**Kick-off: six-rotor survey aircraft with ground penetrating radar**

Utility surveyors and archaeologists want to find pipes, voids and walls under ground that they cannot walk or drive over. We will sell them a six-rotor aircraft that carries a ground penetrating radar low over the soil. Other customers will buy the same airframe for their own payloads. Plan for 2,000 a year. This is a premium product: reliability in the field comes before price.

**Flight**
- 6 kg of payload, radar included, on the trade's standard rails: two 12 mm tubes at 155 mm centres, at least 400 mm long.
- Each rotor and its mounting must stand 50 N of thrust.
- 44.4 V main supply, as on our test benches.
- 12 minutes in the air with the radar, with a fifth of the charge left.
- Crews travel by airliner, so no battery may exceed 100 Wh.

**Radar**
- Shows a pipe 2 m down in dry soil.
- In flight, no airframe metal within 300 mm of the antennas.
- At least 40 mm of clearance under it when parked.
- Taken off, no longer than 1.2 m.

**Handling**
- Ready to fly with radar and batteries, no more than 13 kg, so that one person can lift it.
- Folded, with the radar off, it must stand in a van compartment 700 mm square and 650 mm high.
- Unfolding and changing batteries need no tools. Fitting the radar may take one key.

**Conditions**
- Dust, light rain, 0 to 40 °C.
- Landings at 1 m/s on grass or wet concrete, with full payload.

We have our own machining, sheet metal, tube, printing, painting, electronics and assembly shops, and regular suppliers of castings, forgings, mouldings, extrusions, rubber, springs and standard parts. We have no source of carbon or glass laminates.

# The design

**Sixteen kilograms on six rotors**

I budget 10.9 kg ready to fly: 9.5 kg of aircraft and 1.4 kg of radar. With metal tubes and plates my estimate is 11.5 kg, of which 10.3 kg is aircraft. A full 6 kg payload then gives 16.3 kg, and each rotor hovers at 16.3 × 9.81 / 6 = 27 N. The 50 N in the brief is about 1.9 times that, enough to climb and steer.

Each motor drives a 533 × 178 mm folding propeller directly. At 130 rpm/V it gives 0.073 N m/A, so its 1.3 N m peak takes 18 A, within the controller's 25 A. Full payload needs an estimated 0.64 to 0.70 N m in the hover, against 0.7 N m rated. There is almost no margin there, and a motor that overheats in a climb or in gusts could bring 16 kg down on someone. Before release, the aircraft needs motors with a higher rated torque, enough for those loads at 40 °C; that adds mass. The model doesn't have them. Still to be worked out are the torque that climbs and gusts ask for, a stator that gives it without overheating, the bell, shaft and bearings to suit, and what their mass costs in flight time. The motor's bell carries six vanes that draw cooling air down through the coils.

Motors stand on a 1,133 mm circle. Neighbours are then about 566 mm apart. The motors are canted by 3°, which brings some pairs 5 mm closer, so at least 28 mm is left between discs.

**Six batteries, because of the airline**

A pack of 22.2 V and 4.5 Ah holds 99.9 Wh. Two packs in series give 44.4 V, and three such pairs in parallel give 13.5 Ah. I allow 45 A in a hover with the radar, so 0.8 × 13.5 / 45 gives 14 minutes. Four packs would give about 11 minutes, even after their lower weight. Six packs also fit the six gaps between the arms, each in its own bay, held by a thumb latch.

**Arms that fold down**

Arms that swing sideways would reach √(168² + 449²) = 479 mm from the centre, or 960 mm across. Folded down on hinges 168 mm out, the rotors end about 306 mm from the centre, and the aircraft is about 615 mm wide.

The arm is a 28 mm tube with a 0.6 mm wall. At the root's mouth, 50 N × 372 mm on a section modulus of 346 mm³ gives 54 MPa. The hinge pin lies low, so thrust presses the arm's end against the bracket about 32 mm above it: 50 × 411 / 32 = 0.64 kN, or 25 MPa of shear in the 4 mm pin. A knob with an off-centre groove draws a lug on the arm tight. Thrust therefore goes into the stop, and the lock only has to keep the arm up.

**Two arms stand over the legs**

On a level hinge the side arms would fall straight onto the legs. I lean their hinges by 8°. That moves the motor sideways by (411 + 19.5) × sin 8° = 60 mm, where pod and leg need 38 + 12.5 = 50.5 mm. The price is a second bracket and a second root, and small gaps: about 8 mm from pod to leg and 1 mm from the stop's pad to the leg spring. I have yet to add up the tolerances that could close the smaller one. A dropped arm lands on hard rubber with an estimated 1.5 kN, which would crush a finger caught there. So each arm has a yellow label on top of its tube, 6 mm outside the root, where whoever turns the knob sees it: hold the arm with one hand, unlock it with the other, and lower it with all fingers clear of the rubber. An arm that slips from the hand can still do that harm. This hazard stays open: the hinge needs a damper or brake that slows the fall, and the model has neither yet.

**Keeping metal away from the antennas**

Fixed skids would stand about 256 mm from the antennas, inside the 300 mm limit, so the legs swing up by 70°. The nearest airframe metal in flight is then the radar's own yokes, 338 mm above the antennas.

A servo turns each leg through a 30 mm crank and a link. With the leg down, the crank is 4° past centre and rests on a pin, so landing loads bypass the gears. Crank and leg turn through nearly equal angles, 73° and 70°. The leg's estimated 1 to 2 N m, less the help of a spring, therefore meets 1.6 N m rated and 3.2 N m stalled. The ratio is worse in mid-stroke, so this needs a test.

**Landing at one metre a second**

Each leg takes half of 16.3 × 1² / 2 J, or 4.1 J. I estimate that leg, skid, bumpers and mountings together give way at 35 N/mm, which makes √(2 × 4,100 × 35) = 540 N; I design for 550 N. The 25 × 1 mm leg sees 550 × 134 / 435 = 170 MPa at its socket. The 20 × 0.6 mm skid sees 275 × 220 / 172 = 350 MPa beside its tee, against about 500 MPa yield for 7075-T6. That sum leaves out the bolt's holes in the skid's middle, inside the tee; the stress there is still to be worked out. The skid is the part that bends first, so it and the leg can be changed singly.

**A boom fore and aft**

Two 400 MHz dipoles, each 290 mm long, lie end to end with the radar board between them. At 200 MHz two half-wave dipoles would take 1.5 m, more than the 1.2 m allowed. Set across the aircraft, the boom would run into the legs, which stand 255 mm out at its height. So it lies fore and aft, 54 mm in diameter and 1,043 mm over its ends.

Boom, struts and tray are phenolic laminate, which lets the radar through; a metal tube would screen it. O-rings seal the ends, and a membrane vent lets the air pressure equalise.

**Rails**

The rails are 12 × 1 mm tube, 446 mm long. With all 60 N on one pair of ends, 30 × 92 / 88 gives 31 MPa, and about 220 MPa in the hard landing.

**Processes for 2,000 a year**

- **Hinges, brackets, hangers, leg sockets and yokes** are die cast in A380. They need draft and even webs, and those that grip tubes are slit; only fits, faces, threads and small holes are machined.
- **Pods, blades, bays, tees and covers** are injection moulded, most of the loaded ones in glass-filled nylon.
- **Metal tubes** are 7075-T6, cut to length and drilled where a pin, bolt or lead needs it, with thin walls to hold the mass.
- **Plates** are 1.5 mm 6061-T6, cut by laser. The lower one has windows to save weight.
- **Motor bases, bells and propeller yokes** are turned or milled from 6061, since they hold bearings, magnets or the blades' pull.

I buy the stators, magnets, bearings, servos, cells, avionics, connectors, the legs' springs and the arms' labels.

**Leads that pass a fold**

A distribution board under the hub feeds each arm through a 30 A fuse. Two power leads and a signal lead run with slack past the hinge and inside the arm to the controller under the motor. Slack there lets the controller hang 45 mm down to be unplugged. The radar's leads enter its struts and meet a plug inside each.

**Assembly and service**

The top plate comes first, with masts, brackets and finished arms, then the bays and the lower plate. The distribution board is plugged while it hangs on its leads. Frames, legs and rails follow, then the radar, the propellers and the batteries. The radar comes off by two screws and two plugs. An arm slides out with its bracket.

**Check against the brief**

- Payload 6 kg: missed. The rails hold it, but the motors have too little margin, and their heating in a long hover is to be tested.
- Rails: met, 12 mm at 155 mm, 446 mm long.
- 50 N a rotor: tube and hinge pin hold by calculation, at 54 of about 500 MPa and at 25 MPa of shear where stainless steel bears over 100. Blades, propeller hub, the motor's bell, shaft and base, cast root and bracket aren't shown to hold and must be calculated; the moulded pod is to be tested.
- 44.4 V: met.
- Endurance: 14 minutes estimated, to be tested.
- Battery: met, 99.9 Wh.
- Depth of 2 m: to be tested.
- Metal near the antennas: met, 338 mm. The radar's own small screws and leads are closer.
- Ground clearance: met, 47 mm under the end collars.
- Radar length: met, 1,043 mm.
- Mass: 11.5 kg estimated with the present motors, inside 13 kg but 0.6 kg over my budget; to be weighed with the stronger ones.
- Folded size: met, about 615 mm wide, 560 mm long and 583 mm high with the masts down.
- Tools: met. Arms, masts and batteries work by hand; the radar takes one key.
- Dust, rain and temperature: to be tested. The motors are open, with bearings that are only shielded; before release they need rubber-sealed ones.
- Landing: to be tested; the skid has the least margin.
- 2,000 a year: the processes suit it. Cost: not costed.

There is no emergency button on the aircraft; the transmitter stops the motors.

design.py (build123d, millimetres) builds the pieces and their assembly, and ends with product, the parts list, where each made piece names the folder of its shop programs. Its other words: bodies: what moves as one, the first standing still; joins: how the copies of a body hold; joints: a tree, each at 0 in the pose drawn; stops: copies that meet at the end of a range; loops: pins that close a linkage; followers: pushed along until they touch; springs: their two ends; cables: drawn only; order: each copy with the way it comes from, and how far; show: about six seconds of the product at work; limbs: a latch, tab or flap that bends as part of its piece; carries: the load of its use; yearly: how many are made in a year; spec: the ratings, loads, sizes and flows of such a product; drives: what moves each axis; tools: tool points with their payload; balances: it walks, flies, swims or balances. Part 1 of 5:

FILE: design.py
"""Six-rotor survey aircraft with a ground penetrating radar boom. The nose is at -x."""
import functools
import math
from collections import defaultdict

from build123d import *


def groove(outside, start, end, root):
    """The four corners of a groove in a turned profile."""
    return [(outside, start), (root, start), (root, end), (outside, end)]


# ---------------------------------------------------------------- sizes
DRAFT, SHUT_OFF = 1, 3.5  # degrees, on moulded walls, and where a mould's halves shut on each other
M3_CLEAR, M4_CLEAR, M3_CLOSE, M3_SNUG, M4_SNUG, ST22_CLEAR = 3.4, 4.5, 3.2, 3.1, 4.1, 2.4
RAIL_WALL, LEG_WALL, SKID_WALL = 1, 1, 0.6
LEAD_IN = 0.5  # chamfer where a pin, bush or tube enters a bore, or a tongue its fork
EDGE_BREAK = 0.3  # on the plates' rims and the rails' ends
PILOT_22, PILOT_29 = 1.8, 2.3  # for 2.2 and 2.9 tapping screws
BOND = 0.1  # play of a bonded round seat
PRESS = 0.03  # a dowel's hole is reamed this much under size
SLIT = 3  # clamp slits in die castings
CAST_DRAFT, POCKET_DRAFT, CAST_WALL = 1, 2, 3  # die castings: degrees outside and on cores, degrees in pockets, and their webs
FACE_STOCK, BORE_STOCK = 0.4, 0.25  # what they carry on a face that is skimmed, and at the mouth of a bore or fork

# Hub
PLATE_T, HUB_MID, BAY_H = 1.5, 516, 23
UPPER_Z, LOWER_Z = HUB_MID + BAY_H, HUB_MID - BAY_H  # the plates' inner faces
DECK_Z, BELLY_Z = UPPER_Z + PLATE_T, LOWER_Z - PLATE_T  # their outer faces
ARM_ANGLES = [30, 90, 150, 210, 270, 330]
BAY_ANGLES = [0, 60, 120, 180, 240, 300]
PLATE_EDGE, PLATE_EDGE_HALF, CORNER_HALF = 142, 42, 23
HARNESS_AT, HARNESS_D, COAX_AT = (58, 0), 16, (-24, 24)  # holes in the top plate, with grommets
CENTRE_HOLE, LEAD_SLOT = 70, (107, 28, 13)  # lower plate; the slots' radius, length and width
PLATE_WINDOW = (105, 50, 36)  # under the bays, but for the lamp's: radius, length and width
SPARE_HOLE = (6.5, 2)  # before and behind each bracket screw in the top plate: distance and diameter
REGULATOR_AT, REGULATOR_SCREW_X = (10, 26), 22  # one on each side, under the top plate

# Arm hinge and lock
HINGE_R, HINGE_Z, HINGE_PIN = 168, 501, 4
DIHEDRAL, ARM_OFFSET, ARM_FOLD = 7, 19.5, 90
SIDE_ROLL, SIDE_EAR_SLOPE = 8, 35  # a side arm's hinge leans about the arm, so that it folds beside the leg; its ears are steeper, to clear the plate
ARM_D, ARM_WALL, SLEEVE_D = 28, 0.6, 33
SLEEVE_FROM, SLEEVE_TO, TUBE_FROM = -8, 39, 4
KEEL_W, KEEL_DEPTH, EAR_R, EAR_T, EAR_SLOPE = 26, 18, 5.5, 5, 22
KEEL_SCREW_U, KEEL_LEVEL_U, ROOT_D, ROOT_DRAFT = 23, 30, 33.6, 0.8  # the keel has its named depth so far along; the sleeve is widest over the hinge
FOLD_TOUCH, FOLD_SPARE = 86, 5  # a falling arm's keel meets rubber at this angle; its ears stay so many degrees short of the plate
BUFFER_AT, BUFFER_W, BUFFER_H, BUFFER_SPIGOT = (80.5, 468), 24, 14, (15, 10)  # that rubber, in a window of each hanger
KEEL_PAD, KEEL_PAD_T = (13, 16, 6), 4.5  # and so far off the middle of the side arms' keels, where it meets the retract frame's anvil
LUG_FROM, LUG_TO, LUG_W, LUG_TOP, LUG_CROWN, LUG_CROWN_H = -3, 4, 7, 27, 10, 7  # the lug that the knob holds
BRACKET_W, BRACKET_BACK, BRACKET_ARCH, BRACKET_NOSE = 40, 137, 528, 6.5
BRACKET_ROOM, BRACKET_POST_R, BRACKET_LEAN = 28.8, 3.9, 3  # the arch's width, the posts that take the screws, and the lean of its back
LOCK_R, BRACKET_SCREW_T, BRACKET_THREAD = 146, 17.5, 8
FRAME_SCREW_R = (138, 156.5)  # the retract frames' screws stand each side of the crank shafts
LEG_BRACKET_BACK = 133.5  # the brackets over the legs are deeper
LOW_FOOT_TOE = (7.2, -18)  # the outer front corner of their lower foot
HINGE_BUSH_D, ARM_LEAD_D, LOCK_GUIDE_D, LOCK_BOSS_R = 5.5, 24, 4.05, 5.3
KNOB_TAIL, KNOB_NOSE, KNOB_H, KNOB_SHOULDER, KNOB_RIDGE, KNOB_LIFT = 11, 26, 15, 10.5, 9, 2
KNOB_WALL, INSERT_D, INSERT_L = 2.4, 4.6, 5.7  # it is cored from below, round a brass insert for the lock screw
KNOB_PEG_R, KNOB_PEG_D, KNOB_TURN, CAM_THROW = 8, 3, 90, 1.5
DETENT_D, DETENT_H, LOCK_SHOULDER = 3, 0.8, 16  # a pip under the knob's tail clicks into the plate, shut and open
LOCK_SPRING_D, LOCK_SPRING_WIRE, LOCK_SPRING_L = 6.5, 0.8, 8  # under the bracket's brow, on the lock screw's head
LABEL_U, LABEL_L, LABEL_T = 45, 60, 0.2  # the warning on top of each arm tube: where it begins, its length and thickness

# Motor pod
MOTOR_CIRCLE, MOTOR_CANT = 1133, 3
POD_R, POD_TOP, POD_BOTTOM, POD_WALL, POD_DECK = 38, 12, -11, 2.2, 2.5
NECK_HALF, NECK_BLEND = 11.5, 20
SOCKET_MOUTH, SOCKET_FLOOR, SINK_TAIL = -80, -54, -43.5
POD_BELLY, POD_CLAMP_U, POD_CLAMP_W, POD_CLAMP_SEAT = 20, (-74, -64), -17, 5  # the socket is egg-shaped; two screws lie sunk in its underside
POD_PIN_U, SPRING_PIN_D, POD_PIN_L = -60, 3, 6  # the pin that sets the pod's cant
LIMITER_D = 5  # steel sleeves in the deck carry the motor screws' preload
LENS_HALF, LENS_BACK, SINK_T, SINK_SCREW_R, SINK_CHAMFER = 6.5, 33.8, 2, 33, 1.2
SINK_SLOTS, SINK_SLOT_R, SINK_SLOT_W, SINK_HOLE = 16, (14, 29), 3, 2.5
ESC_D, ESC_T, ESC_LIFT, ESC_SCREW_R, ESC_PAD_D, ESC_GAP = 58, 1.6, 3, 24, 20, 0.8
PHASE_ANGLES, ESC_SUPPLY = (-60, 0, 60), (-24, 6.5)  # where the phase plugs and the supply leads are soldered
PHASE_PLUG_D, PHASE_PLUG_L, PHASE_PLUG_Z, PHASE_PLUG_TOE = 5.5, 15, 4.5, 35  # they lie over the board, the outer two toed in
SLACK_FROM, SLACK_WAVE = 55, (10, 28, 8.5)  # the leads snake in the arm: bends, their pitch and height

# Motor: z = 0 on the pod's deck
MOTOR_PCD, VENT_R, VENT_D, SPIGOT_D = 32, 24, 7, 20
SHAFT_D, BEARING_D, BEARING_W = 8, 16, 5  # 688 bearings
BEARING_Z, STATOR_Z, STATOR_H, STATOR_D, POST_D = (-2, 22), 10.5, 10, 60, 22
BELL_D, BELL_TOP, BELL_CEILING, BELL_BORE, RING_D, RING_TOP = 68, 37, 30.5, 7.97, 65.4, 21.5
SHAFT_COLLAR, CLIP_GROOVE, SHAFT_RELIEF = 27, (-2.8, -2, 3), (3.5, 21.5, 3.9)  # a groove's ends and radius
SEAT_R, FLOAT_R = (BEARING_D - 0.01) / 2, (BEARING_D + 0.01) / 2  # the lower bearing's seat is M7; the upper slides in H7 on its preload washer
PRELOAD_Z, SHAFT_TOP, SHAFT_THREAD = 21.1, 41, 6
VANES, VANE_T, VANE_Z, VANE_R, VANE_CORNER = 6, 2, 24.5, (14, 32), 3.1  # the bell's fan
FAN_POCKETS, INLET_R, INLET_D = ((31.8, 27.9), (22.5, 29.7)), 18, 7.5  # between the vanes: each step's radius and floor
BASE_PROFILE = [(SEAT_R, LEAD_IN - 2), (SEAT_R + LEAD_IN, -2), (SPIGOT_D / 2, -2), (SPIGOT_D / 2, 0), (30, 0), (30, 1.5), (20, 1.5), (20, 5.5), (12.5, 5.5), (12.5, STATOR_Z),
                (POST_D / 2, STATOR_Z), (POST_D / 2, 26.5), (10.5, 27), (8.3, 27), (FLOAT_R, 26.7), (FLOAT_R, PRELOAD_Z), (7, PRELOAD_Z), (7, 3), (SEAT_R, 3)]
BELL_PROFILE = [(RING_D / 2 + 0.3, 4.5), (BELL_D / 2, 4.5), (BELL_D / 2, 29, 2), (13, 33), (13, BELL_TOP), (BELL_BORE / 2, BELL_TOP),
                (BELL_BORE / 2, BELL_CEILING + LEAD_IN), (BELL_BORE / 2 + LEAD_IN, BELL_CEILING), (VANE_R[0], BELL_CEILING), (VANE_R[0], VANE_Z),
                (VANE_R[1], VANE_Z), (VANE_R[1], RING_TOP), (RING_D / 2, RING_TOP), (RING_D / 2, 4.8)]
SHAFT_PROFILE = [(0, -4.5), (3.5, -4.5), (4, -4), *groove(4, *CLIP_GROOVE), *groove(4, *SHAFT_RELIEF), (4, SHAFT_COLLAR), (5.2, SHAFT_COLLAR),
                 (5.2, BELL_CEILING), (4, BELL_CEILING), (4, SHAFT_TOP - 0.5), (3.5, SHAFT_TOP), (0, SHAFT_TOP)]

# Propeller
PROP_D, PROP_PITCH, BLADE_PIVOT = 533, 178, 20
YOKE_T, YOKE_R, BLOCK_HALF, BLOCK_CORNER, STRAP_T, YOKE_SCREW_Y = 5, 13, 11, 2, 2.5, 7.5
ROOT_R, ROOT_T, ROOT_L = 8, 5, 12
BLADE_POST_D, WASHER_T, WAVE_T = 8, 1, 0.6  # each blade turns on a post, between a nylon and a wave washer
YOKE_PILOT, YOKE_WEB, YOKE_WELL_D = 4.3, 7.5, 6  # the shaft's pilot and the centre screw's seat
BLOCK_TOP = YOKE_T + WASHER_T + ROOT_T + WAVE_T
BLADE_Z = YOKE_T + WASHER_T + ROOT_T / 2
# radius, leading edge, trailing edge, thickness, share of the full pitch angle
BLADE_ROWS = [(39, 9, -9, 4.6, 0.2), (47, 13, -19, 4.2, 0.55), (57, 16, -31, 4, 0.78), (70, 18, -36, 3.8, 0.95), (87, 17, -34, 3.6, 1),
              (110, 16, -28, 3.2, 1), (138, 14, -23, 2.8, 1), (170, 12, -19, 2.5, 1), (202, 11, -16, 2.2, 1), (230, 10, -14, 1.9, 1),
              (248, 9, -13, 1.7, 1), (259, 7, -12, 1.5, 1), (PROP_D / 2, 1, -11, 1.3, 1)]
BLADE_LAND, BLADE_CAMBER = 1, 0.04
ROTOR_ANGLES = [303, 117, 93, 22, 41, 93]
ROTOR_SENSES = [1, -1, 1, -1, 1, -1]  # 1: counter-clockwise from above

# Battery and bay: x runs outward from the hub's centre, z from the middle between the plates
BAY_BACK, BAY_MOUTH, BAY_HALF, BAY_ROOF, BAY_WALL = 70, 178, 40, 21, 1.7
BAY_SCREW, BAY_PEG, RIB_T = (122, 44.5), (86, 25), 1.3
BAY_RIBS_X, BAY_RIBS_Y = (144, 151, 158, 165, 172, 176.5), (-38, -26, -11, 11, 33, 38)
BAY_WINDOWS, BAY_WINDOW_Y = ((89, 119), (125, 141)), (3, 33)  # in the roof, between the ribs
BAY_NOTCHES, BAY_NOTCH_H = ((80, 116), (128, 140)), 14  # in the sides
LATCH_FIELD = BAY_RIBS_Y[4] - BAY_RIBS_Y[3]
BAY_FLARE, PACK_TRAVEL = (2.5, 1), 110  # length and rise of the mouth's lead-in
PLUG_W, PLUG_H, PLUG_GAP = 26, 9, 0.15
POWER_BLADE_Y, SIGNAL_BLADE_Y, PLUG_KEY_Y = 9.5, (-5, -2, 1), 5  # plus and minus; wake, frame ground and report; the key
SHELL_BACK, SHELL_HALF, SHELL_TOP, SHELL_WALL, SHELL_STEP = 74, 37.8, 19.1, 1.4, 2
SHELL_SIDE, SEAM_Y, SEAM_BEAD = 1.6, 37.1, 0.25  # the side walls are thicker, and part here into lip and rebate behind a bead
WELD_MELT = 0.25  # the shells' shear joints are moulded this much tight, half on each face, and drawn as welded
RIM_HALF, RIM_TOP, RIM_CORNER, CAP_BOND = 43.15, 20.15, 0.9, (0.2, 0.05)  # the shells' collar; no horn reaches it, so the cap is bonded on it with this gap, from mouth to seat
SEAT_RIB_Y, SEAT_RIB_H = (-22, 0, 22), 1  # ribs in the cap land on the collar, and so place the latch
LATCH_Y, LATCH_W, LATCH_TIP, LATCH_TIP_T, LATCH_SWING = 22, 18, 155, 1, 4.4  # an arm on the battery's cap
LATCH_CATCH, LATCH_BARB, LATCH_RAKE = 159.3, 1.2, 10  # its barb: where it catches, its height, and how it hooks back
LATCH_RISE = 0.2  # the draft of its top face
BRIDGE_L, BRIDGE_T, BRIDGE_Z = 4, 1.8, 22.4  # the bay's bar that the barb catches
CAP_BACK, CAP_FACE, CAP_W, CAP_H, CAP_WALL, CAP_LAP = 178.3, 204, 90, 44, 1.6, 12
GAUGE_Y, GAUGE_SLOT, KEY_Y, KEY_D = (-22, -13, -4, 5), (1.8, 11), 25, 12
KEY_LEAF, KEY_GAP, SWITCH_H, SWITCH_TRAVEL = 13, 0.4, 2.5, 0.25  # the key rests clear of its switch
CELLS = (86, 191, 66, 32.8)  # from, to, width, height
FOAM_X, FOAM_SIZE = 133, (84, 24, 2)  # a pad on each side of the cells, squeezed by a third
BMS_X, BMS_SIZE, BMS_GRIP, BMS_PAD = 196, (78, 32, 1.6), 1, (35.3, 9)  # the board's ends stand this deep in slots of the shells
BMS_TAPS, BMS_SIGNALS, PACK_LEAD_Y = (-8, -10.5), (22, 10.5), 34.5

# Top cover: z = 0 on the top plate
COVER_H, COVER_WALL, COVER_ROUND = 40, 1.8, 2.8
VENT_WALL = [(-74, 53), (-42, 68)]  # set back in a bay
COVER_PLAN = [(-122, 18), (-92, 50), (-79, 56), *VENT_WALL, (-27, 101), (28, 101), (50, 76), (85, 49), (94, 28)]
TAIL_PANEL, CROWN_DIMPLE = (0.7, 28, 7), (2.5, 0.8)
BROW, SHOULDER, CROWN = (-57, 45, COVER_H), (27, 55, COVER_H), (60, 27, COVER_H)
NOSE, CHEEK, FLANK, TAIL = (-122, 18, 16), (-27, 102, 8), (28, 102, 8), (94, 26, 12)
COVER_SCREWS = [(2, 89), (2, -89), (79, 30), (79, -30)]
COVER_POST, WELL_D = 8, 6.4
COVER_LEAD_NOTCHES = [(-108, 33, 137), (68, 62, 52), (68, -62, -52)]  # x, y, the way they face

# Bottom cover and distribution board: z = 0 under the lower plate
BELLY_R, BELLY_H, BELLY_POST, BELLY_SCREW_R, BELLY_WELL_D = 78, 22, 10, 48, 7.3
PDB_R, PDB_T, OUTLET_X, PDB_SCREW_R, PDB_DROP = 68, 2, 35, 41, 60  # the board comes down this far on its leads' slack
PDB_ARM_PLUG, PDB_ARM_SIGNALS, PDB_PACK_PLUG = (54.5, 2.5), (53, 11.5), (26, 3.6)  # radius, and to the side
PDB_PACK_SIGNALS, PDB_SIDE_PLUG = 29, 56
PDB_HARNESS, PDB_REGULATORS = (12, 0), {1: (-1, 0), -1: (-13, 0)}
OUTLET_WINDOW, LEAD_CLIP_AT = (15, 17), (59, 6)  # a clip holds each payload lead, so far out and under the cover
WELL_FLOOR = BELLY_POST + PDB_T + 2  # the screw wells stand clear of the plugs' pins

# Masts: z = 0 on the pivot
MASTS = [(-131, 0, 180), (102, 56, 0), (102, -56, 0)]  # x, y, the way each folds
FOOT_L, FOOT_W, FOOT_T, FOOT_SCREW_Y, MAST_FORK_W, MAST_FORK_H = 12, 30, 5, 11, 14, 14
MAST_POST_D, TONGUE_T, MAST_POST_H, MAST_SOCKET, MAST_ROD_D, MAST_FOLD = 10, 6, 78, 20, 5, 90
MAST_SLOT = TONGUE_T + 0.15
PUCK_Z, PUCK_D, PUCK_H, TRAY_HOLES = 140, 61, 8, (19, 5, 14)  # the holes' radius, number and diameter
MAST_PIN, THUMB_Z, THUMB_SEAT = 3, 9, 2  # the thumb screw's tip stands in a seat in the tongue
THUMB_TURNS, THUMB_OUT = 5, 13  # turns that free the mast, and that take the screw out
PUCK_LEAD_Y, PUCK_LEAD_D = 9, 4
POST_PROFILE = [(0, -5), (5, -5), (5, MAST_POST_H - 1), (4, MAST_POST_H), (2.55 + LEAD_IN, MAST_POST_H), (2.55, MAST_POST_H - LEAD_IN),
                (2.55, MAST_POST_H - MAST_SOCKET), (0, MAST_POST_H - MAST_SOCKET)]
TRAY_R, TRAY_FLOOR, TRAY_RIM = 32.4, 2, 2.4
TRAY_PROFILE = [(2.65, LEAD_IN - 12), (2.65 + LEAD_IN, -12), (4.5, -12), (4.7, -TRAY_FLOOR, 1), (TRAY_R - 0.1, -TRAY_FLOOR, 1.5), (TRAY_R, 0), (TRAY_R - 0.1, TRAY_RIM, 0.5),
                (PUCK_D / 2 + 0.3, TRAY_RIM), (PUCK_D / 2 + 0.2, 0), (0, 0), (0, -TRAY_FLOOR), (2.55, -TRAY_FLOOR)]

# Rails and hangers
RAIL_D, RAIL_Y, RAIL_Z, RAIL_L = 12, 77.5, 434, 446  # standard gimbal rails: 12 mm tubes at 155 mm centres
RAIL_PROFILE = [(RAIL_D / 2 - RAIL_WALL, 0), (RAIL_D / 2 - EDGE_BREAK, 0), (RAIL_D / 2, EDGE_BREAK), (RAIL_D / 2, RAIL_L - EDGE_BREAK), (RAIL_D / 2 - EDGE_BREAK, RAIL_L),
                (RAIL_D / 2 - RAIL_WALL, RAIL_L)]
GEAR_TUBE_Y, GEAR_TUBE_Z = 100, 474
HANGER_T, FLANGE_W, FLANGE_L, FLANGE_T = 10, 24, 37, 4
CROSS_BAR_Y, CROSS_BAR_Z, CROSS_BAR_H = 76, 456, 12
CLAMP_DROP, CLAMP_HALF = 13.5, 7  # a clamp screw lies so far from its tube's axis, in jaws twice so wide

# Landing gear: y outward
SKID_Y, SKID_Z, SKID_D, SKID_L = 280, 15.5, 20, 532
LEG_ANGLE, LEG_L, LEG_D, LEG_RISE = 22, 463, 25, 70
CRANK_AT, CRANK_L, LINK_L, KNEE_L = (148, 468), 30, 43.3, 50  # the crank stops 4 degrees past dead centre
SPUR_L, SPUR_T, SPUR_R, SPUR_EYE, KNEE_SPRING_AT = 14, 3, 3, 3, (-11.5, 3)  # a spring from the link's spur to the socket seats it there
CRANK_R, CRANK_TIP_R, HEEL_L, LINK_T, LINK_R = 7, 5, 9, 8, 4
CRANK_BORE, LINK_PIN, LINK_EYE, PIVOT_BUSH_D = 8, 4, 4.03, 7
FORK_W, CHEEK_T, PLAY, FRAME_FOOT = 20, 4, 0.2, 436
FRAME_NOSE, FRAME_CHIN, FRAME_FLANGE, FRAME_FLANGE_T = 167.5, 458.5, (133, 163), 6
ANVIL_W, ANVIL_BACK, ANVIL_TOP = 8, 165.8, 475  # one cheek's nose is widened for the side arm's pad
FRAME_FLANGE_W, FRAME_BRIDGE = 44, 130  # the bridge begins here; the arm's leads rise inboard of it
SPOT_FACE_D, CORED_D = 6.2, 10  # under the frame's screws; its holes of this size and more are cast
NECK_R, NECK_KNEE, NECK_BACK = 7, 11, 15.2  # the leg socket's neck reaches so far outward at its pivot and at the knee, and so far inward
ANCHOR_AT, SERVO_SPACER = (163, 481), 16
SERVO_HOLES = [(u, v) for u in (14.65, -34.85) for v in (-5, 5)]  # standard 40 x 20 servo, 49.5 x 10 holes
LEG_SOCKET_D, LEG_SOCKET_TOP, LEG_SOCKET_FLOOR, LEG_SOCKET_MOUTH = 30, 62, 66, 105
LEG_CLAMP = (-18.5, -98)
SNAP_D, SNAP_HOLE, SNAP_FROM_END = 8, 8.1, 20  # snap buttons clock and keep the leg in its socket and in the tee
SPLINE_TEETH, SPLINE_D, SPLINE_ROOT_D, SPLINE_PLAY = 25, 5.9, 5.3, 0.05  # standard 25-tooth servo spline
CRANK_SHAFT_END, SPLINE_DEPTH, SPLINE_HOLE = 20.7, 3.7, (5.35, 5)  # the hole's diameter, and its depth with room for chips
CRANK_SHAFT_PROFILE = [(0, -15.2), (3.5, -15.2), (3.98, -14.7), (3.98, 15.4), (5.5, 15.4), (5.5, CRANK_SHAFT_END - 0.5), (5, CRANK_SHAFT_END), (0, CRANK_SHAFT_END)]
TEE_L, TEE_D, TEE_TOP, TEE_FLOOR, TEE_CLAMP, TEE_LUG_HALF = 68, 28, 58, 15, (19.5, 44), 5.3
SKID_BOLT_SEAT, SKID_BOLT_WELL, SKID_NUT_Z = -12.2, 6.2, 12  # a sunk bolt draws the tee tight on the skid, against a nut trapped under the leg
NUT_RIB, LEVER_FOOT = 2.2, (5.3, 2.4)  # ribs keep the clamp's nut from turning; the lever's foot stands between them
LEVER_HUB, LEVER_NECK, LEVER_L, LEVER_GRIP = 12, 10.4, 17, (5.5, 15)  # its grip lies between these heights
GUARD_DOWN, GUARD_L, GUARD_W, GUARD_RISE, GUARD_GROOVE = 161, 23, 22, 7, 3  # the red guard under each leg's spring
GUARD_PEG_D, GUARD_PEG_Z, GUARD_PARTING = 3, 7, 5
SPRING_D, SPRING_WIRE, SPRING_COIL = 8, 0.8, (116, 240)  # the coil lies so far from the lower hook
COLLAR_DOWN, RING_H, RING_WALL, RING_LUG_HALF, EYE_Y = 245, 10, 2.2, 5, 18.5
BUMPER_L, BUMPER_END = 33, 10
CLIP_U, ANTENNA_T = 152, 21
ANTENNA_HOLE = (124, 6)  # place along the arm and diameter

# Radar boom
BOOM_Z, BOOM_D, BOOM_WALL, BOOM_L = 76, 54, 2, 984
STRUT_X, STRUT_D, STRUT_WALL, STRUT_TOP = 147.5, 17, 2, 434
STRUT_LEAD_Z, STRUT_LEAD_D, BOOM_LEAD_D = 368, 9, 10  # holes for the radar's leads
BAND_D, BAND_WALL, BAND_L = 19.5, 1.2, 16  # round each strut where its lead enters
YOKE_BOSS_W, YOKE_END_W, YOKE_BOTTOM, STRUT_PIN_Z = 24, 18, 410, 420
YOKE_BEAM, YOKE_POCKETS = (427, 439), ((11.5, 37), (40, 66))  # an I-beam between boss and jaws
SADDLE_W, SADDLE_T, SADDLE_FLOOR, SADDLE_TOP, SADDLE_SKIRT = 19, 2.5, 31, 44, 14
COLLAR_L, COLLAR_SPIGOT, COLLAR_SCREW, COLLAR_HOLE, SCREW_SEAL_T = 20, 16, 11, 9, 0.8
SEAL_GROOVE, BOOM_LEAD_IN = (-5.2, -2.5, 23.4), 0.8  # the O-ring passes a chamfer and no hole
COLLAR_PROFILE = [(15, -COLLAR_SPIGOT), (24.25, -COLLAR_SPIGOT), (24.75, 0.5 - COLLAR_SPIGOT), *groove(24.75, *SEAL_GROOVE), (24.75, 0), (29, 0),
                  (29, 15, 3), (24, COLLAR_L), (15, COLLAR_L)]
DOME_PROFILE = [(13.1, -8), (14.85, -8), (14.95, 0), (15, 3), (16.4, 3), (16.6, 0), (19, 0), (18, 6, 4), (12, 8), (0, 8), (0, 5.4), (12.9, 5.4, 1.5)]
DOME_CORE = [(0, 0), (17, 0), (17, 3.5), (13, 5.4), (0, 5.4)]  # what the mould's core reaches, above the skirt
BREATHER_D, BREATHER_DROP = 8, 7
TRAY_L, TRAY_W, TRAY_T, TRAY_TOP = 950, 41, 2, -6
CRADLE_R, CRADLE_T, CRADLE_WALL = 24.6, 12, 2
END_CRADLE_X = BOOM_L / 2 - COLLAR_SPIGOT - CRADLE_T / 2 - 0.1  # the tray slides in until it stops on the tail's collar
CRADLE_X = (-END_CRADLE_X, -STRUT_X, STRUT_X, END_CRADLE_X)
ROLL_PEG_R, ROLL_PEG_D, ROLL_PEG_L = 20, 3, 4  # and this peg keeps it level there
LINE_PLUG_Z, LINE_PLUG_D, LINE_PLUG_L, PLUG_SLEEVE_L = 338, 8, 22, 12  # a plug in each strut, held in foam
SLACK_X, SLACK_R = 55, 9.5  # its lead loops over the radar board, between the dipoles
DIPOLE_X, DIPOLE_SIZE = 318, (290, 38, 1.6)
CHOKE_X, CHOKE_SIZE = (25, 57, 89, 121), (15, 8, 7)  # ferrites on each feed, so far from its dipole's middle
RADAR_SIZE, RADAR_SCREWS, RADAR_LIFT = (200, 38, 1.6), [(x, y) for x in (-95, 95) for y in (-14, 14)], 4
RADAR_PLUG = (96, 7, 3)  # at each end of the board: how far out, the feed's socket to one side and the lead's to the other


# ---------------------------------------------------------------- sizes that follow
def sin(degrees):
    return math.sin(math.radians(degrees))


def cos(degrees):
    return math.cos(math.radians(degrees))


def tan(degrees):
    return math.tan(math.radians(degrees))


def polar(r, angle, t=0):
    """The point r out along a bearing, and t to its left."""
    return r * cos(angle) - t * sin(angle), r * sin(angle) + t * cos(angle)


def on_arm(u, w):
    """Radius and height of the point u along an arm and w above its axis."""
    r, z = polar(u, DIHEDRAL, w + ARM_OFFSET)
    return HINGE_R + r, HINGE_Z + z


def crank_angle(leg_angle, knee):
    """The crank's angle from straight down; knee is 1 when it is bent outward, -1 inward."""
    y = PIVOT_Y + KNEE_L * sin(leg_angle) - CRANK_AT[0]
    z = PIVOT_Z - KNEE_L * cos(leg_angle) - CRANK_AT[1]
    span = math.hypot(y, z)
    return math.degrees(math.atan2(y, -z) + knee * math.acos((CRANK_L ** 2 + span ** 2 - LINK_L ** 2) / (2 * CRANK_L * span)))


def keel_r(z, pad=0):
    """The radius of a falling arm's keel at a height, or of a pad on it, as it meets its stop."""
    return HINGE_R + (ARM_OFFSET - KEEL_DEPTH - pad) / cos(KEEL_LEAN) + (HINGE_Z - z) * tan(KEEL_LEAN)


KEEL_LEAN = 90 + DIHEDRAL - FOLD_TOUCH
FOLDED_EAR = ARM_FOLD + FOLD_SPARE - DIHEDRAL - EAR_SLOPE
CORNER_R = HINGE_R - EAR_R / sin(FOLDED_EAR) + (HINGE_Z - LOWER_Z) / tan(FOLDED_EAR)
MOTOR_U = round((MOTOR_CIRCLE / 2 - on_arm(0, POD_TOP + BELL_TOP + BLADE_Z)[0]) / cos(DIHEDRAL), 1)
ARM_TUBE_L = MOTOR_U + SOCKET_FLOOR - TUBE_FROM
BLOCK_REACH = BLADE_PIVOT - BLOCK_HALF + BLOCK_CORNER, BLOCK_HALF - BLOCK_CORNER
BLADE_FOLD = math.degrees(math.atan2(BLOCK_REACH[1], -BLOCK_REACH[0]) - math.asin((ROOT_R + BLOCK_CORNER) / math.hypot(*BLOCK_REACH)))
LOCK_SEAT_Z = DECK_Z - LOCK_SHOULDER + LOCK_SPRING_L
KEY_PLUNGER = CAP_FACE - CAP_WALL - BMS_X - SWITCH_H - KEY_GAP
KEY_SWING = round(math.degrees((KEY_GAP + SWITCH_TRAVEL) / (KEY_LEAF - 1)), 1)
HANGER_X, HANGER_Y = polar(LOCK_R, 30)
HANGER_HOLE = BRACKET_SCREW_T * sin(30), BRACKET_SCREW_T * cos(30)
PIVOT_Y, PIVOT_Z = SKID_Y - LEG_L * sin(LEG_ANGLE), SKID_Z + LEG_L * cos(LEG_ANGLE)
CRANK_DOWN = crank_angle(LEG_ANGLE, 1)
CRANK_TURN = math.floor(10 * (CRANK_DOWN - crank_angle(LEG_ANGLE + LEG_RISE, -1))) / 10
STOP_AT = tuple(c + d for c, d in zip(CRANK_AT, polar(-CRANK_R - 1.5, CRANK_DOWN, HEEL_L)))
CHEEK_IN = FORK_W / 2 + PLAY
CHEEK_OUT = CHEEK_IN + CHEEK_T
HOOK_R, HOOK_WIRE = 3, 0.9
HOOK_AT = (EYE_Y + 3.25, 0.6 - COLLAR_DOWN)  # on the leg
HOOK_YZ = tuple(p + d for p, d in zip((PIVOT_Y, PIVOT_Z), polar(HOOK_AT[0], LEG_ANGLE, HOOK_AT[1])))
SPRING_L = math.dist(HOOK_YZ, ANCHOR_AT) - (HOOK_R - HOOK_WIRE / 2 - 1.5)
KNEE_HOOK_WIRE = 1.2
RIM_FACE = CAP_BACK + CAP_LAP
STRUT_FOOT = BOOM_Z + SADDLE_FLOOR
MAST_ROD_L = PUCK_Z - TRAY_FLOOR - MAST_POST_H + MAST_SOCKET
GEAR_TUBE_L = round(2 * HANGER_X + HANGER_T + 4)
LEG_TUBE_L = LEG_L - LEG_SOCKET_FLOOR - TEE_FLOOR
GUARD_HOLE_Z = LEG_L - TEE_FLOOR - GUARD_DOWN + GUARD_PEG_Z
RAIL_BORE, LEG_BORE = RAIL_D + 0.03, LEG_D + 0.06
RAIL_CLAMP_Z, GEAR_CLAMP_Y = RAIL_Z - CLAMP_DROP, GEAR_TUBE_Y + CLAMP_DROP

LOW = (Align.CENTER, Align.CENTER, Align.MIN)
HIGH = (Align.CENTER, Align.CENTER, Align.MAX)
ALONG_X, ALONG_Y = (0, 90, 0), (90, 0, 0)
X, Y, Z = Vector(1, 0, 0), Vector(0, 1, 0), Vector(0, 0, 1)
SIDE_HINGE = Rot(0, -DIHEDRAL, 0) * Pos(0, 0, ARM_OFFSET) * Rot(SIDE_ROLL, 0, 0) * Pos(0, 0, -ARM_OFFSET)  # in its bracket: x along the arm, y along the pin


# ---------------------------------------------------------------- sketches that several pieces share
def outline(points):
    """A closed outline; a third number rounds that corner."""
    if sum(a[0] * b[1] - a[1] * b[0] for a, b in zip(points, points[1:] + points[:1])) < 0:
        points = points[::-1]
    with BuildSketch() as sketch:
        Polygon(*[p[:2] for p in points], align=None)
        for x, y, radius in (p for p in points if len(p) == 3):
            fillet(sketch.vertices().sort_by_distance((x, y, 0))[0], radius)
    return sketch.sketch


def both_sides(half):
    """The points of one side, and their mirror image across the first axis."""
    return half + [(p[0], -p[1], *p[2:]) for p in reversed(half)]


def lobe(big, small, length):
    """A circle at the origin and a smaller one along x, joined by their tangents."""
    lean = math.degrees(math.acos((big - small) / length))
    with BuildSketch() as sketch:
        Circle(big)
        with Locations((length, 0)):
            Circle(small)
        add(outline(both_sides([(length + small * cos(lean), small * sin(lean)), polar(big, lean)])))
    return sketch.sketch


def notch(width, height, length, taper=SHUT_OFF):
    """A drafted gap that stands on z = 0 and runs along x."""
    with BuildPart() as gap:
        with BuildSketch():
            Rectangle(length, width)
        extrude(amount=height, taper=taper)
    return gap.part


def turned(profile):
    with BuildPart() as piece:
        with BuildSketch(Plane.XZ):
            add(outline(profile))
        revolve(axis=Axis.Z)
    return piece.part


def tube(d, wall, length):
    with BuildPart() as piece:
        with BuildSketch():
            Circle(d / 2)
            Circle(d / 2 - wall, mode=Mode.SUBTRACT)
        extrude(amount=length)
    return piece.part


def facing(point, direction):
    """A place whose z points along the direction: for a screw, toward its head."""
    return Plane(point, z_dir=direction).location


def lead_ins(d, middle, axis, *reaches, size=LEAD_IN):
    """The chamfers of a bore, at mouths that lie so far from its middle along an axis."""
    cone = turned([(0, -size), (d / 2, -size), (d / 2 + size, 0), (0, 0)])
    return [facing(Vector(middle) + axis * reach, axis * reach) * cone for reach in reaches]


def fork_lead_in(width, length):
    """The chamfers of a fork that opens at z = 0 and runs along x."""
    with BuildPart() as mouth:
        with BuildSketch(Plane.YZ):
            add(outline([(-width / 2, -LEAD_IN), (width / 2, -LEAD_IN), (width / 2 + LEAD_IN, 0), (-width / 2 - LEAD_IN, 0)]))
        extrude(amount=length / 2, both=True)
    return mouth.part


def drafted(sketch, parting, half, taper=CAST_DRAFT):
    """A sketch on a die's parting, drawn so far to both sides."""
    with BuildPart() as solid:
        extrude(parting * sketch, amount=half, taper=taper)
        mirror(about=parting)
    return solid.part


def pockets(sketch, parting, half, floor):
    """A sketch sunk from both faces of a casting, down to a floor so far from the parting."""
    with BuildPart() as hollows:
        for face in sketch.faces():
            extrude(parting.offset(half) * face, amount=floor - half, taper=POCKET_DRAFT)
        if floor:
            fillet(hollows.edges().group_by(Axis(parting.origin, parting.z_dir))[0], 0.6)
        mirror(about=parting)
    return hollows.part


def core_pin(d, depth):
    """What a die leaves of a bore that is finished later: its lead-in on z = 0, its floor below."""
    mouth = d / 2 - BORE_STOCK
    return turned([(0, -depth), (mouth - depth * tan(CAST_DRAFT), -depth), (mouth, -LEAD_IN - BORE_STOCK), (d / 2 + LEAD_IN, 0), (0, 0)])


def leaning(x, z):
    """A plane through a line along y, which faces +x and leans back for a mould's shut-off."""
    return Plane((x, 0, z), z_dir=(cos(SHUT_OFF), 0, sin(SHUT_OFF)))


# ---------------------------------------------------------------- hub
def is_side_arm(bearing):
    return abs(cos(bearing)) < 0.5


def plate_sketch(side_rows):
    """The outline and the holes that both plates have; side_rows: the radii of the screws in the brackets over the legs."""
    rim = []
    for a in BAY_ANGLES:
        rim += [(*polar(PLATE_EDGE, a, t), 8) for t in (-PLATE_EDGE_HALF, PLATE_EDGE_HALF)]
        rim += [(*polar(CORNER_R, a + 30, t), 4) for t in (-CORNER_HALF, CORNER_HALF)]
    with BuildSketch() as sketch:
        add(outline(rim))
        with Locations(*[polar(r, a, s * BRACKET_SCREW_T) for a in ARM_ANGLES for r in (side_rows if is_side_arm(a) else [LOCK_R]) for s in (-1, 1)]):
            Circle(M3_CLOSE / 2, mode=Mode.SUBTRACT)
        with Locations(*[polar(x, a, s * y) for a in BAY_ANGLES for s in (-1, 1) for x, y in (BAY_SCREW, BAY_PEG)]):
            Circle(M3_CLEAR / 2, mode=Mode.SUBTRACT)
    return sketch.sketch


REGULATOR_SCREWS = [(REGULATOR_AT[0] + k * REGULATOR_SCREW_X, s * REGULATOR_AT[1]) for s in (-1, 1) for k in (-1, 1)]
SPARE_HOLES = [polar(LOCK_R + k * SPARE_HOLE[0], a, s * BRACKET_SCREW_T) for a in ARM_ANGLES for s in (-1, 1) for k in (-1, 1)]


def broken_rim(blank):
    """A plate with both edges of its outline chamfered."""
    with BuildPart() as plate:
        add(blank)
        chamfer([edge for face in plate.faces().filter_by(Axis.Z) for edge in face.outer_wire().edges()], EDGE_BREAK)
    return plate.part


def top_blank():
    with BuildPart() as plate:
        with BuildSketch():
            add(plate_sketch([LOCK_R]))
            with PolarLocations(LOCK_R, 6, ARM_ANGLES[0]):
                Circle(2.1, mode=Mode.SUBTRACT)
                SlotArc(Edge.make_circle(KNOB_PEG_R, start_angle=0, end_angle=KNOB_TURN - 2.9), KNOB_PEG_D + 0.8, mode=Mode.SUBTRACT)
                with Locations(polar(-KNOB_PEG_R, 0), polar(-KNOB_PEG_R, KNOB_TURN)):
                    Circle(DETENT_D / 2, mode=Mode.SUBTRACT)
                with Locations((CORNER_R - LOCK_R, 0)):
                    RectangleRounded(12, LUG_W + 3, 1.6, mode=Mode.SUBTRACT)  # the lock lug rises here
            with Locations(*COVER_SCREWS, *REGULATOR_SCREWS, *[(x, y + s * FOOT_SCREW_Y) for x, y, _ in MASTS for s in (-1, 1)]):
                Circle(M3_CLEAR / 2, mode=Mode.SUBTRACT)
            with Locations(*SPARE_HOLES):
                Circle(SPARE_HOLE[1] / 2, mode=Mode.SUBTRACT)
            with Locations(HARNESS_AT):
                Circle(HARNESS_D / 2, mode=Mode.SUBTRACT)
            with Locations(*both_sides([COAX_AT])):
                Circle(ANTENNA_HOLE[1] / 2, mode=Mode.SUBTRACT)
        extrude(amount=PLATE_T)
    return plate.part


def make_top_plate():
    with BuildPart() as plate:
        add(broken_rim(top_blank()))
        add([cone for at in SPARE_HOLES for cone in lead_ins(SPARE_HOLE[1], (*at, 0), Z, PLATE_T)], mode=Mode.SUBTRACT)
    return plate.part


def lower_blank():
    with BuildPart() as plate:
        with BuildSketch():
            add(plate_sketch(FRAME_SCREW_R))
            Circle(CENTRE_HOLE / 2, mode=Mode.SUBTRACT)
            with PolarLocations(LEAD_SLOT[0], 6, ARM_ANGLES[0]):
                SlotOverall(*LEAD_SLOT[1:], mode=Mode.SUBTRACT)
            for a in BAY_ANGLES[1:]:
                with Locations(polar(PLATE_WINDOW[0], a)):
                    RectangleRounded(*PLATE_WINDOW[1:], 8, rotation=a, mode=Mode.SUBTRACT)
            with Locations(*PDB_HOLES, *PDB_SCREWS):
                Circle(M3_CLEAR / 2, mode=Mode.SUBTRACT)
        extrude(amount=PLATE_T)
    return plate.part


def make_lower_plate():
    return broken_rim(lower_blank())


def bracket_threads(over_leg):
    """Radius and height of each pair of tapped holes."""
    return [(LOCK_R, UPPER_Z), *[(r, LOWER_Z) for r in (FRAME_SCREW_R if over_leg else [LOCK_R])]]


def bracket_side(over_leg):
    """Seen along the hinge: the back leans for the die, the front as the arm's end does when it bears on it."""
    back, low, high = (LEG_BRACKET_BACK if over_leg else BRACKET_BACK) - HINGE_R, LOWER_Z - HINGE_Z, UPPER_Z - HINGE_Z
    return [(back + (high - low) * tan(BRACKET_LEAN), high), (back, low), *[(SLEEVE_FROM / cos(DIHEDRAL) - z * tan(DIHEDRAL), z) for z in (low, high)]]


def bracket_room(over_leg):
    """The hollow of the arch, behind the brow and round the boss of the lock."""
    low, high, arch, seat, lock = LOWER_Z - HINGE_Z, UPPER_Z - HINGE_Z, BRACKET_ARCH - HINGE_Z, LOCK_SEAT_Z - HINGE_Z, LOCK_R - HINGE_R
    side = bracket_side(over_leg)
    face = side[-1][0] + (high - arch) * tan(DIHEDRAL)
    with BuildPart() as room:
        with BuildSketch(Plane.XY.offset(low)):
            Rectangle(100, BRACKET_ROOM)
        extrude(amount=high - CAST_WALL - low, taper=1.5)
        fillet(room.edges().group_by(Axis.Z)[-1].filter_by(Axis.X), 1.5)
        with BuildSketch(Plane.XZ):
            add(outline([*side[:3], (face, arch), (face - 2.5, arch), (side[-1][0] - 2.5, high)]))
        extrude(amount=BRACKET_W, both=True, mode=Mode.INTERSECT)
        with BuildSketch(Plane.XY.offset(arch)) as boss:
            with Locations((lock, 0)):
                Circle(LOCK_BOSS_R)
                Rectangle(face - 1 - lock, CAST_WALL, align=(Align.MIN, Align.CENTER))
        extrude(amount=high - arch, taper=-POCKET_DRAFT, mode=Mode.SUBTRACT)
        with Locations((lock, 0, 0)):
            add(turned([(0, arch), (3.65, arch), (3.45, seat), (1.85, seat), (1.6, high), (0, high)]))  # the lock spring's seat and its screw's guide
    return room.part

def level_feet():
    """The fork of a corner arm's hinge, as cast."""
    low = LOWER_Z - HINGE_Z
    gap = KEEL_W / 2 + PLAY - BORE_STOCK - (BRACKET_NOSE - low) * tan(CAST_DRAFT)
    with BuildPart() as feet:
        with BuildSketch(Plane.XY.offset(low)):
            with Locations(*[(BRACKET_NOSE, s * (BRACKET_W / 2 + gap) / 2) for s in (-1, 1)]):
                Rectangle(BRACKET_NOSE + 12, BRACKET_W / 2 - gap, align=(Align.MAX, Align.CENTER))
        extrude(amount=BRACKET_NOSE - low, taper=CAST_DRAFT)
        with BuildSketch(Plane.XZ):
            add(outline([(-20, low), (BRACKET_NOSE + 0.5, low), (BRACKET_NOSE + 0.5, BRACKET_NOSE - 0.2, 7.5), (-20, BRACKET_NOSE - 0.2)]))
        extrude(amount=BRACKET_W, both=True, mode=Mode.INTERSECT)
    return feet.part


def leaning_feet():
    """The fork of a side arm's hinge, as cast: square to the pin, but upright where it would overhang in the die."""
    top, deep, gap = BRACKET_NOSE - 0.2, -2 * BRACKET_NOSE, KEEL_W / 2 + PLAY - BORE_STOCK
    with BuildPart() as feet:
        with BuildSketch(Plane.XY.offset(LOWER_Z - HINGE_Z)):
            with Locations(LOW_FOOT_TOE):
                Rectangle(LOW_FOOT_TOE[0] + 12, BRACKET_W + 5, align=(Align.MAX, Align.MIN))
        extrude(amount=BRACKET_W / 2, taper=CAST_DRAFT)
        with BuildSketch(Plane(SIDE_HINGE * Plane.XZ.offset(-BRACKET_W / 2).location)):
            add(outline([(-20, deep), (BRACKET_NOSE, deep), (BRACKET_NOSE, top, top), (-20, top)]))
        extrude(amount=BRACKET_W + 5, mode=Mode.INTERSECT)
        with BuildSketch(Plane(SIDE_HINGE * Plane.YZ.location)):
            add(outline([(-gap, deep), (gap - (top - deep) * tan(SIDE_ROLL + CAST_DRAFT), deep), (gap, top), (-gap, top)]))
        extrude(amount=BRACKET_W, both=True, mode=Mode.SUBTRACT)
    return feet.part


def bracket_casting(over_leg):
    """An arch between the plates, with the hinge in its feet and the arm's stop on its brow. Origin on a level hinge."""
    low, high, side = LOWER_Z - HINGE_Z, UPPER_Z - HINGE_Z, bracket_side(over_leg)
    with BuildPart() as bracket:
        with BuildSketch(Plane.XY.offset(low)) as plan:
            Rectangle(100, BRACKET_ROOM + 2 * CAST_WALL + 0.6)
            with Locations(*[(LOCK_R - HINGE_R, s * BRACKET_SCREW_T) for s in (-1, 1)]):
                Circle(BRACKET_POST_R)
            fillet(plan.vertices().filter_by_position(Axis.X, -40, 0).filter_by(lambda v: abs(v.Y) > BRACKET_SCREW_T + 0.01), 1.5)
        extrude(amount=high - low, taper=CAST_DRAFT)
        with BuildSketch(Plane.XZ):
            add(outline(side))
        extrude(amount=BRACKET_W, both=True, mode=Mode.INTERSECT)
        add(leaning_feet() if over_leg else level_feet())
        if over_leg:
            with Locations(*[(r - HINGE_R, s * BRACKET_SCREW_T, low) for r in FRAME_SCREW_R for s in (-1, 1)]):
                Cone(BRACKET_POST_R - 0.3, BRACKET_POST_R - 0.55, BRACKET_THREAD + 4.5, align=LOW)
        add(bracket_room(over_leg), mode=Mode.SUBTRACT)
    return bracket.part


def make_arm_bracket(over_leg=False):
    with BuildPart() as bracket:
        add(bracket_casting(over_leg))
        if over_leg:
            with Locations(SIDE_HINGE):  # the fork is milled from the front, down to the arch's face; the pin goes in at the high foot
                with Locations(Plane((BRACKET_NOSE, 0, 0), x_dir=Z, z_dir=X)):
                    Box(40, KEEL_W + 2 * PLAY, BRACKET_NOSE - SLEEVE_FROM, align=HIGH, mode=Mode.SUBTRACT)
                    add(fork_lead_in(KEEL_W + 2 * PLAY, 40), mode=Mode.SUBTRACT)
                Cylinder((HINGE_PIN - PRESS) / 2, BRACKET_W + 5, rotation=ALONG_Y, mode=Mode.SUBTRACT)
                add(lead_ins(HINGE_PIN - PRESS, (0, 0, 0), Y, BRACKET_W / 2), mode=Mode.SUBTRACT)
        else:
            with Locations((0, 0, LOWER_Z - HINGE_Z)):
                Box(40, KEEL_W + 2 * PLAY, BRACKET_NOSE + HINGE_Z - LOWER_Z, align=LOW, mode=Mode.SUBTRACT)
                with Locations(Rot(180, 0, 0)):
                    add(fork_lead_in(KEEL_W + 2 * PLAY, 40), mode=Mode.SUBTRACT)
            Cylinder((HINGE_PIN - PRESS) / 2, BRACKET_W, rotation=ALONG_Y, mode=Mode.SUBTRACT)
            add(lead_ins(HINGE_PIN - PRESS, (0, 0, 0), Y, -BRACKET_W / 2, BRACKET_W / 2), mode=Mode.SUBTRACT)
        for r, z in bracket_threads(over_leg):
            with Locations(*[(r - HINGE_R, s * BRACKET_SCREW_T, z - HINGE_Z) for s in (-1, 1)]):
                Cylinder(1.5, BRACKET_THREAD, align=HIGH if z == UPPER_Z else LOW, mode=Mode.SUBTRACT)
        with Locations((LOCK_R - HINGE_R, 0, 0)):
            Hole(LOCK_GUIDE_D / 2)
    return bracket.part


def make_leg_bracket():
    """The side arms' bracket, whose hinge leans; it also leads a landing's moment into both plates."""
    return make_arm_bracket(over_leg=True)


def keel_w(u):
    """The height of the keel's face, which the die's draft raises toward the socket's mouth."""
    return (u - KEEL_LEVEL_U) * tan(ROOT_DRAFT) - KEEL_DEPTH


def lead_way():
    """The root sleeve's cored way for the leads, with the grommet's seat."""
    radius, mouth = ARM_LEAD_D / 2, ARM_LEAD_D / 2 + (TUBE_FROM - SLEEVE_FROM) * tan(1.5)
    return Rot(*ALONG_X) * turned([(0, SLEEVE_FROM), (mouth + LEAD_IN, SLEEVE_FROM), (mouth, SLEEVE_FROM + LEAD_IN), (radius, TUBE_FROM), (0, TUBE_FROM)])


def root_casting(side_arm):
    """The arm's root, x along the arm: a socket on a keel, with two hinge ears below and the lock lug on top. The die parts over the hinge."""
    roll, slope = (SIDE_ROLL, SIDE_EAR_SLOPE) if side_arm else (0, EAR_SLOPE)
    radius, web, half = ROOT_D / 2, -KEEL_DEPTH - 0.6, KEEL_W / 2
    corner = -ARM_OFFSET - EAR_R / cos(slope) - EAR_R * tan(slope)
    run_out = (-KEEL_DEPTH - corner) / tan(slope) - EAR_R
    with BuildSketch() as section:
        Circle(radius)
        add(outline([(-half, -30), (EAR_T - half, -30), (EAR_T - half, web, 2), (half - EAR_T, web, 2), (half - EAR_T, -30), (half, -30), (half, 0), (-half, 0)]))
        fillet(section.vertices().filter_by_position(Axis.Y, -12, -8), 5)
    with BuildSketch() as lug:
        add(outline([(-LUG_W / 2 - 1.5, radius - 2), (LUG_W / 2 + 1.5, radius - 2), (LUG_W / 2, radius + 1.5, 3), (LUG_W / 2, LUG_TOP, 1), (-LUG_W / 2, LUG_TOP, 1),
                     (-LUG_W / 2, radius + 1.5, 3)]))
    with BuildPart() as horn:
        add(drafted(lug.sketch, Plane.YZ, LUG_TO))
        split(bisect_by=Plane.YZ.offset(LUG_FROM))
        with BuildSketch(Plane.XY.offset(LUG_TOP)):  # crowns the face that the knob bears on
            with Locations((LUG_TO, 0)):
                Rectangle(3, LUG_W + 1)
            with Locations((LUG_TO - LUG_CROWN, 0)):
                Circle(LUG_CROWN, mode=Mode.SUBTRACT)
        extrude(amount=-LUG_CROWN_H + 0.1, mode=Mode.SUBTRACT)
    with BuildPart() as sleeve:
        add(drafted(section.sketch, Plane.YZ, SLEEVE_TO, ROOT_DRAFT), rotation=(roll, 0, 0))
        with BuildSketch(Plane.XZ.rotated((roll, 0, 0))):
            add(outline([(SLEEVE_FROM, 20), (SLEEVE_FROM, -12), (-EAR_R, -ARM_OFFSET + 1), (-EAR_R, corner, EAR_R), (run_out, keel_w(run_out), 8),
                         (SLEEVE_TO + 1, keel_w(SLEEVE_TO + 1)), (SLEEVE_TO + 1, 20)]))
        extrude(amount=20, both=True, mode=Mode.INTERSECT)
        add(horn.part)
        add([facing((SLEEVE_TO, 0, 0), X) * core_pin(ARM_D + BOND, SLEEVE_TO - TUBE_FROM), lead_way()], mode=Mode.SUBTRACT)
    return sleeve.part


def make_root_sleeve(side_arm=False):
    with BuildPart() as sleeve:
        add(root_casting(side_arm))
        with BuildSketch(Plane.YZ.offset(TUBE_FROM)):
            Circle((ARM_D + BOND) / 2)
        extrude(amount=SLEEVE_TO, mode=Mode.SUBTRACT)
        with Locations(Rot(SIDE_ROLL * side_arm, 0, 0)):
            with Locations((0, 0, -ARM_OFFSET)):
                Cylinder(HINGE_BUSH_D / 2, 40, rotation=ALONG_Y, mode=Mode.SUBTRACT)  # seats of the bushes
            add(lead_ins(HINGE_BUSH_D, (0, 0, -ARM_OFFSET), Y, -KEEL_W / 2, KEEL_W / 2), mode=Mode.SUBTRACT)
            with Locations((KEEL_SCREW_U, 0, 0)):
                Cylinder(1.5, 2 * KEEL_DEPTH, align=HIGH, mode=Mode.SUBTRACT)
    return sleeve.part


def make_side_root_sleeve():
    """Its keel leans with the side arm's hinge, and its lug stands upright under the knob."""
    return make_root_sleeve(side_arm=True)


def knob_groove():
    """The arc that the arm's lug runs in. It is off centre, so that its outer wall is a wedge of 4 degrees, and leans as the lug does."""
    face = [on_arm(LUG_TO, w) for w in (LUG_TOP - LUG_CROWN_H, LUG_TOP + 0.5)]
    cam = [(math.hypot(r - LOCK_R - LUG_CROWN, CAM_THROW) + LUG_CROWN, z - DECK_Z) for r, z in face]
    inner = on_arm(LUG_FROM, LUG_TOP)[0] - LOCK_R - CAM_THROW
    with BuildPart() as arc:
        with Locations((0, -CAM_THROW)):
            add(turned([(inner - 0.1, cam[0][1]), *cam, (inner, cam[1][1])]))
        Box(KNOB_NOSE, 21, 2 * KNOB_H, align=(Align.MIN, Align.CENTER, Align.CENTER), mode=Mode.INTERSECT)
    return arc.part


def knob_block():
    """The knob's plan, drawn up with leaning flanks."""
    with BuildPart() as block:
        with BuildSketch(Plane.XY.offset(KNOB_LIFT)):
            add(outline(both_sides([(-KNOB_TAIL, 4.6, 2.5), (0, 6.2, 20), (10, 7.2, 20), (KNOB_NOSE, 9.7, 2.5)])))
        extrude(amount=KNOB_H - KNOB_LIFT + 1, taper=SHUT_OFF)
    return block.part


def knob_room():
    """What the core hollows from below: the lug's groove, the insert's hole, and a pocket in the ridge."""
    roof = KNOB_H - KNOB_WALL
    with BuildPart() as room:
        add(knob_groove())
        add(turned([(0, 0), (INSERT_D / 2 - 0.03, 0), (INSERT_D / 2 - 0.03, INSERT_L), (1.9, INSERT_L), (1.8, roof), (0, roof)]))
        with BuildSketch(Plane.XY.offset(KNOB_LIFT)):
            with Locations((15.7, 0)):
                RectangleRounded(9.8, KNOB_RIDGE - 2 * KNOB_WALL, 1.2)
        extrude(amount=roof - KNOB_LIFT, taper=DRAFT)
    return room.part


def knob_pockets():
    """Beside the peg and the pip, and in the corners of the nose."""
    with BuildPart() as hollows:
        with BuildSketch():
            with Locations((-4.9, 0), (4.9, 0)):
                RectangleRounded(2.2, 4.2, 0.9)
        extrude(amount=KNOB_H - KNOB_WALL - 0.5, taper=0.6)
        with Locations((22.6, 5.3, KNOB_LIFT), (23, -5.3, KNOB_LIFT)):
            Cone(1.1, 1, 6, align=LOW)
    return hollows.part.solids()


def make_lock_knob():
    """Turns on the top plate; the curved groove under it draws the arm's lug in until the arm bears on the bracket.
    To leave either end it climbs its pip against the spring, which takes 11 N at the nose."""
    ridge = KNOB_RIDGE / 2
    flank = [(11, 0), (11, KNOB_SHOULDER - 2), (ridge + 0.4, KNOB_SHOULDER, 2), (ridge - 0.4, KNOB_H, 2.8)]
    with BuildPart() as knob:
        add(knob_block())
        with BuildSketch(Plane.YZ):
            add(outline(flank + [(-y, *rest) for y, *rest in reversed(flank)]))
        extrude(amount=KNOB_NOSE + 1, both=True, mode=Mode.INTERSECT)
        with BuildSketch(Plane.XZ):
            add(outline([(-KNOB_TAIL - 1, 0), (KNOB_NOSE + 1.5, 0), (KNOB_NOSE - 0.8, KNOB_H + 0.3, 4), (0.6 - KNOB_TAIL, KNOB_H + 0.3, 4)]))
        extrude(amount=12, both=True, mode=Mode.INTERSECT)
        with BuildSketch():
            with PolarLocations(0, 2):
                add(lobe(5.5, 2.6, KNOB_PEG_R))
        extrude(amount=KNOB_LIFT)
        with Locations((KNOB_PEG_R, 0, 0)):
            Cylinder(KNOB_PEG_D / 2, PLATE_T - 0.2, align=HIGH)
        with Locations((-KNOB_PEG_R, 0, 0)):
            Cone(DETENT_D / 2 - DETENT_H, DETENT_D / 2, DETENT_H, align=HIGH)
        add([knob_room(), *knob_pockets()], mode=Mode.SUBTRACT)
    return knob.part


def half_room(back, mouth, half, roof, wall):
    """The hollow of a bay's or a battery's half, open at the mouth, with the gap for the plug in its back wall."""
    with BuildPart() as room:
        with BuildSketch():
            with Locations(((back + mouth) / 2 + wall, 0)):
                RectangleRounded(mouth - back, 2 * (half - wall), 1.2)
        extrude(amount=roof - wall, taper=DRAFT)
        fillet(room.edges().group_by(Axis.Z)[-1], 0.6)
        with Locations((back + 1, 0, 0)):
            add(notch(PLUG_W + 0.75, PLUG_H / 2, 5))
    return room.part


def bay_room():
    """With the flare at its mouth, the way for the battery's latch under the bridge, and the notches in its sides."""
    run, rise = BAY_FLARE
    with BuildPart() as room:
        for x, grow, lean in ((BAY_MOUTH - run, -0.05, DRAFT), (BAY_MOUTH - 0.4, rise, SHUT_OFF), (BAY_MOUTH + run, rise, SHUT_OFF)):
            half, roof = BAY_HALF - BAY_WALL + grow, BAY_ROOF - BAY_WALL + grow
            with BuildSketch(Plane.YZ.offset(x)):
                add(outline([(-half, 0), (half, 0), (half - roof * tan(lean), roof, 0.6), (roof * tan(lean) - half, roof, 0.6)]))
        loft(ruled=True)
        add(half_room(BAY_BACK, BAY_MOUTH, BAY_HALF, BAY_ROOF, BAY_WALL))
        with Locations(*[(BAY_SCREW[0], s * BAY_SCREW[1]) for s in (-1, 1)]):
            Cone(1.9, 1.7, 13, align=LOW)  # cores the screw bosses
        with Locations((LATCH_TIP - 1.5, LATCH_Y, BRIDGE_Z)):
            Box(BAY_MOUTH - LATCH_TIP + 3, LATCH_FIELD - RIB_T, 4, align=(Align.MIN, Align.CENTER, Align.MAX))
        for start, end in BAY_NOTCHES:
            with Locations(*[((start + end) / 2, s * (BAY_HALF - 1)) for s in (-1, 1)]):
                add(notch(5.5, BAY_NOTCH_H, end - start))
        split(bisect_by=leaning(BAY_MOUTH, BRIDGE_Z), keep=Keep.BOTTOM)
    return room.part


def board_slot():
    """The slot for the battery board at its mouth, where its draft has widened it: from, to, and how far it reaches to the side."""
    play = BMS_SIZE[1] / 2 * tan(DRAFT) + 0.05
    return BMS_X - BMS_SIZE[2] - play, BMS_X + play, BMS_SIZE[0] / 2 + play + 0.05


def cheek_front():
    return leaning(board_slot()[1] + SHELL_WALL, BMS_SIZE[1] / 2 - 4)


def shell_room(melt=0):
    """With the rebate that takes the other half's lip, the hollow of the collar, and the room between the cheeks that hold the board."""
    (rear, front, wide), lip = board_slot(), BMS_SIZE[0] / 2 - BMS_GRIP
    with BuildPart() as room:
        add(half_room(SHELL_BACK, RIM_FACE, SHELL_HALF + SHELL_WALL - SHELL_SIDE, SHELL_TOP, SHELL_WALL))
        with Locations(((CELLS[0] + CAP_BACK) / 2, melt - SEAM_Y, 0)):
            Box(CAP_BACK - CELLS[0], SHELL_WALL, SHELL_STEP, align=(Align.CENTER, Align.MIN, Align.MIN))
        with BuildSketch():
            with Locations((CAP_BACK + CAP_LAP / 2, 0)):
                RectangleRounded(CAP_LAP - 2 * SHELL_WALL, 2 * (RIM_HALF - SHELL_WALL), 0.6)
        extrude(amount=RIM_TOP - SHELL_WALL, taper=DRAFT)
        with BuildSketch():
            add(outline(both_sides([(CAP_BACK + CAP_LAP / 2, wide), (rear - 1.1, wide), (rear - 1.1, lip), (rear, lip), (rear, wide), (front, wide), (front, lip),
                                    (front + 3, lip)])))
        extrude(amount=BMS_SIZE[1] / 2 + 0.05, taper=DRAFT)
        split(bisect_by=cheek_front(), keep=Keep.BOTTOM)
    return room.part
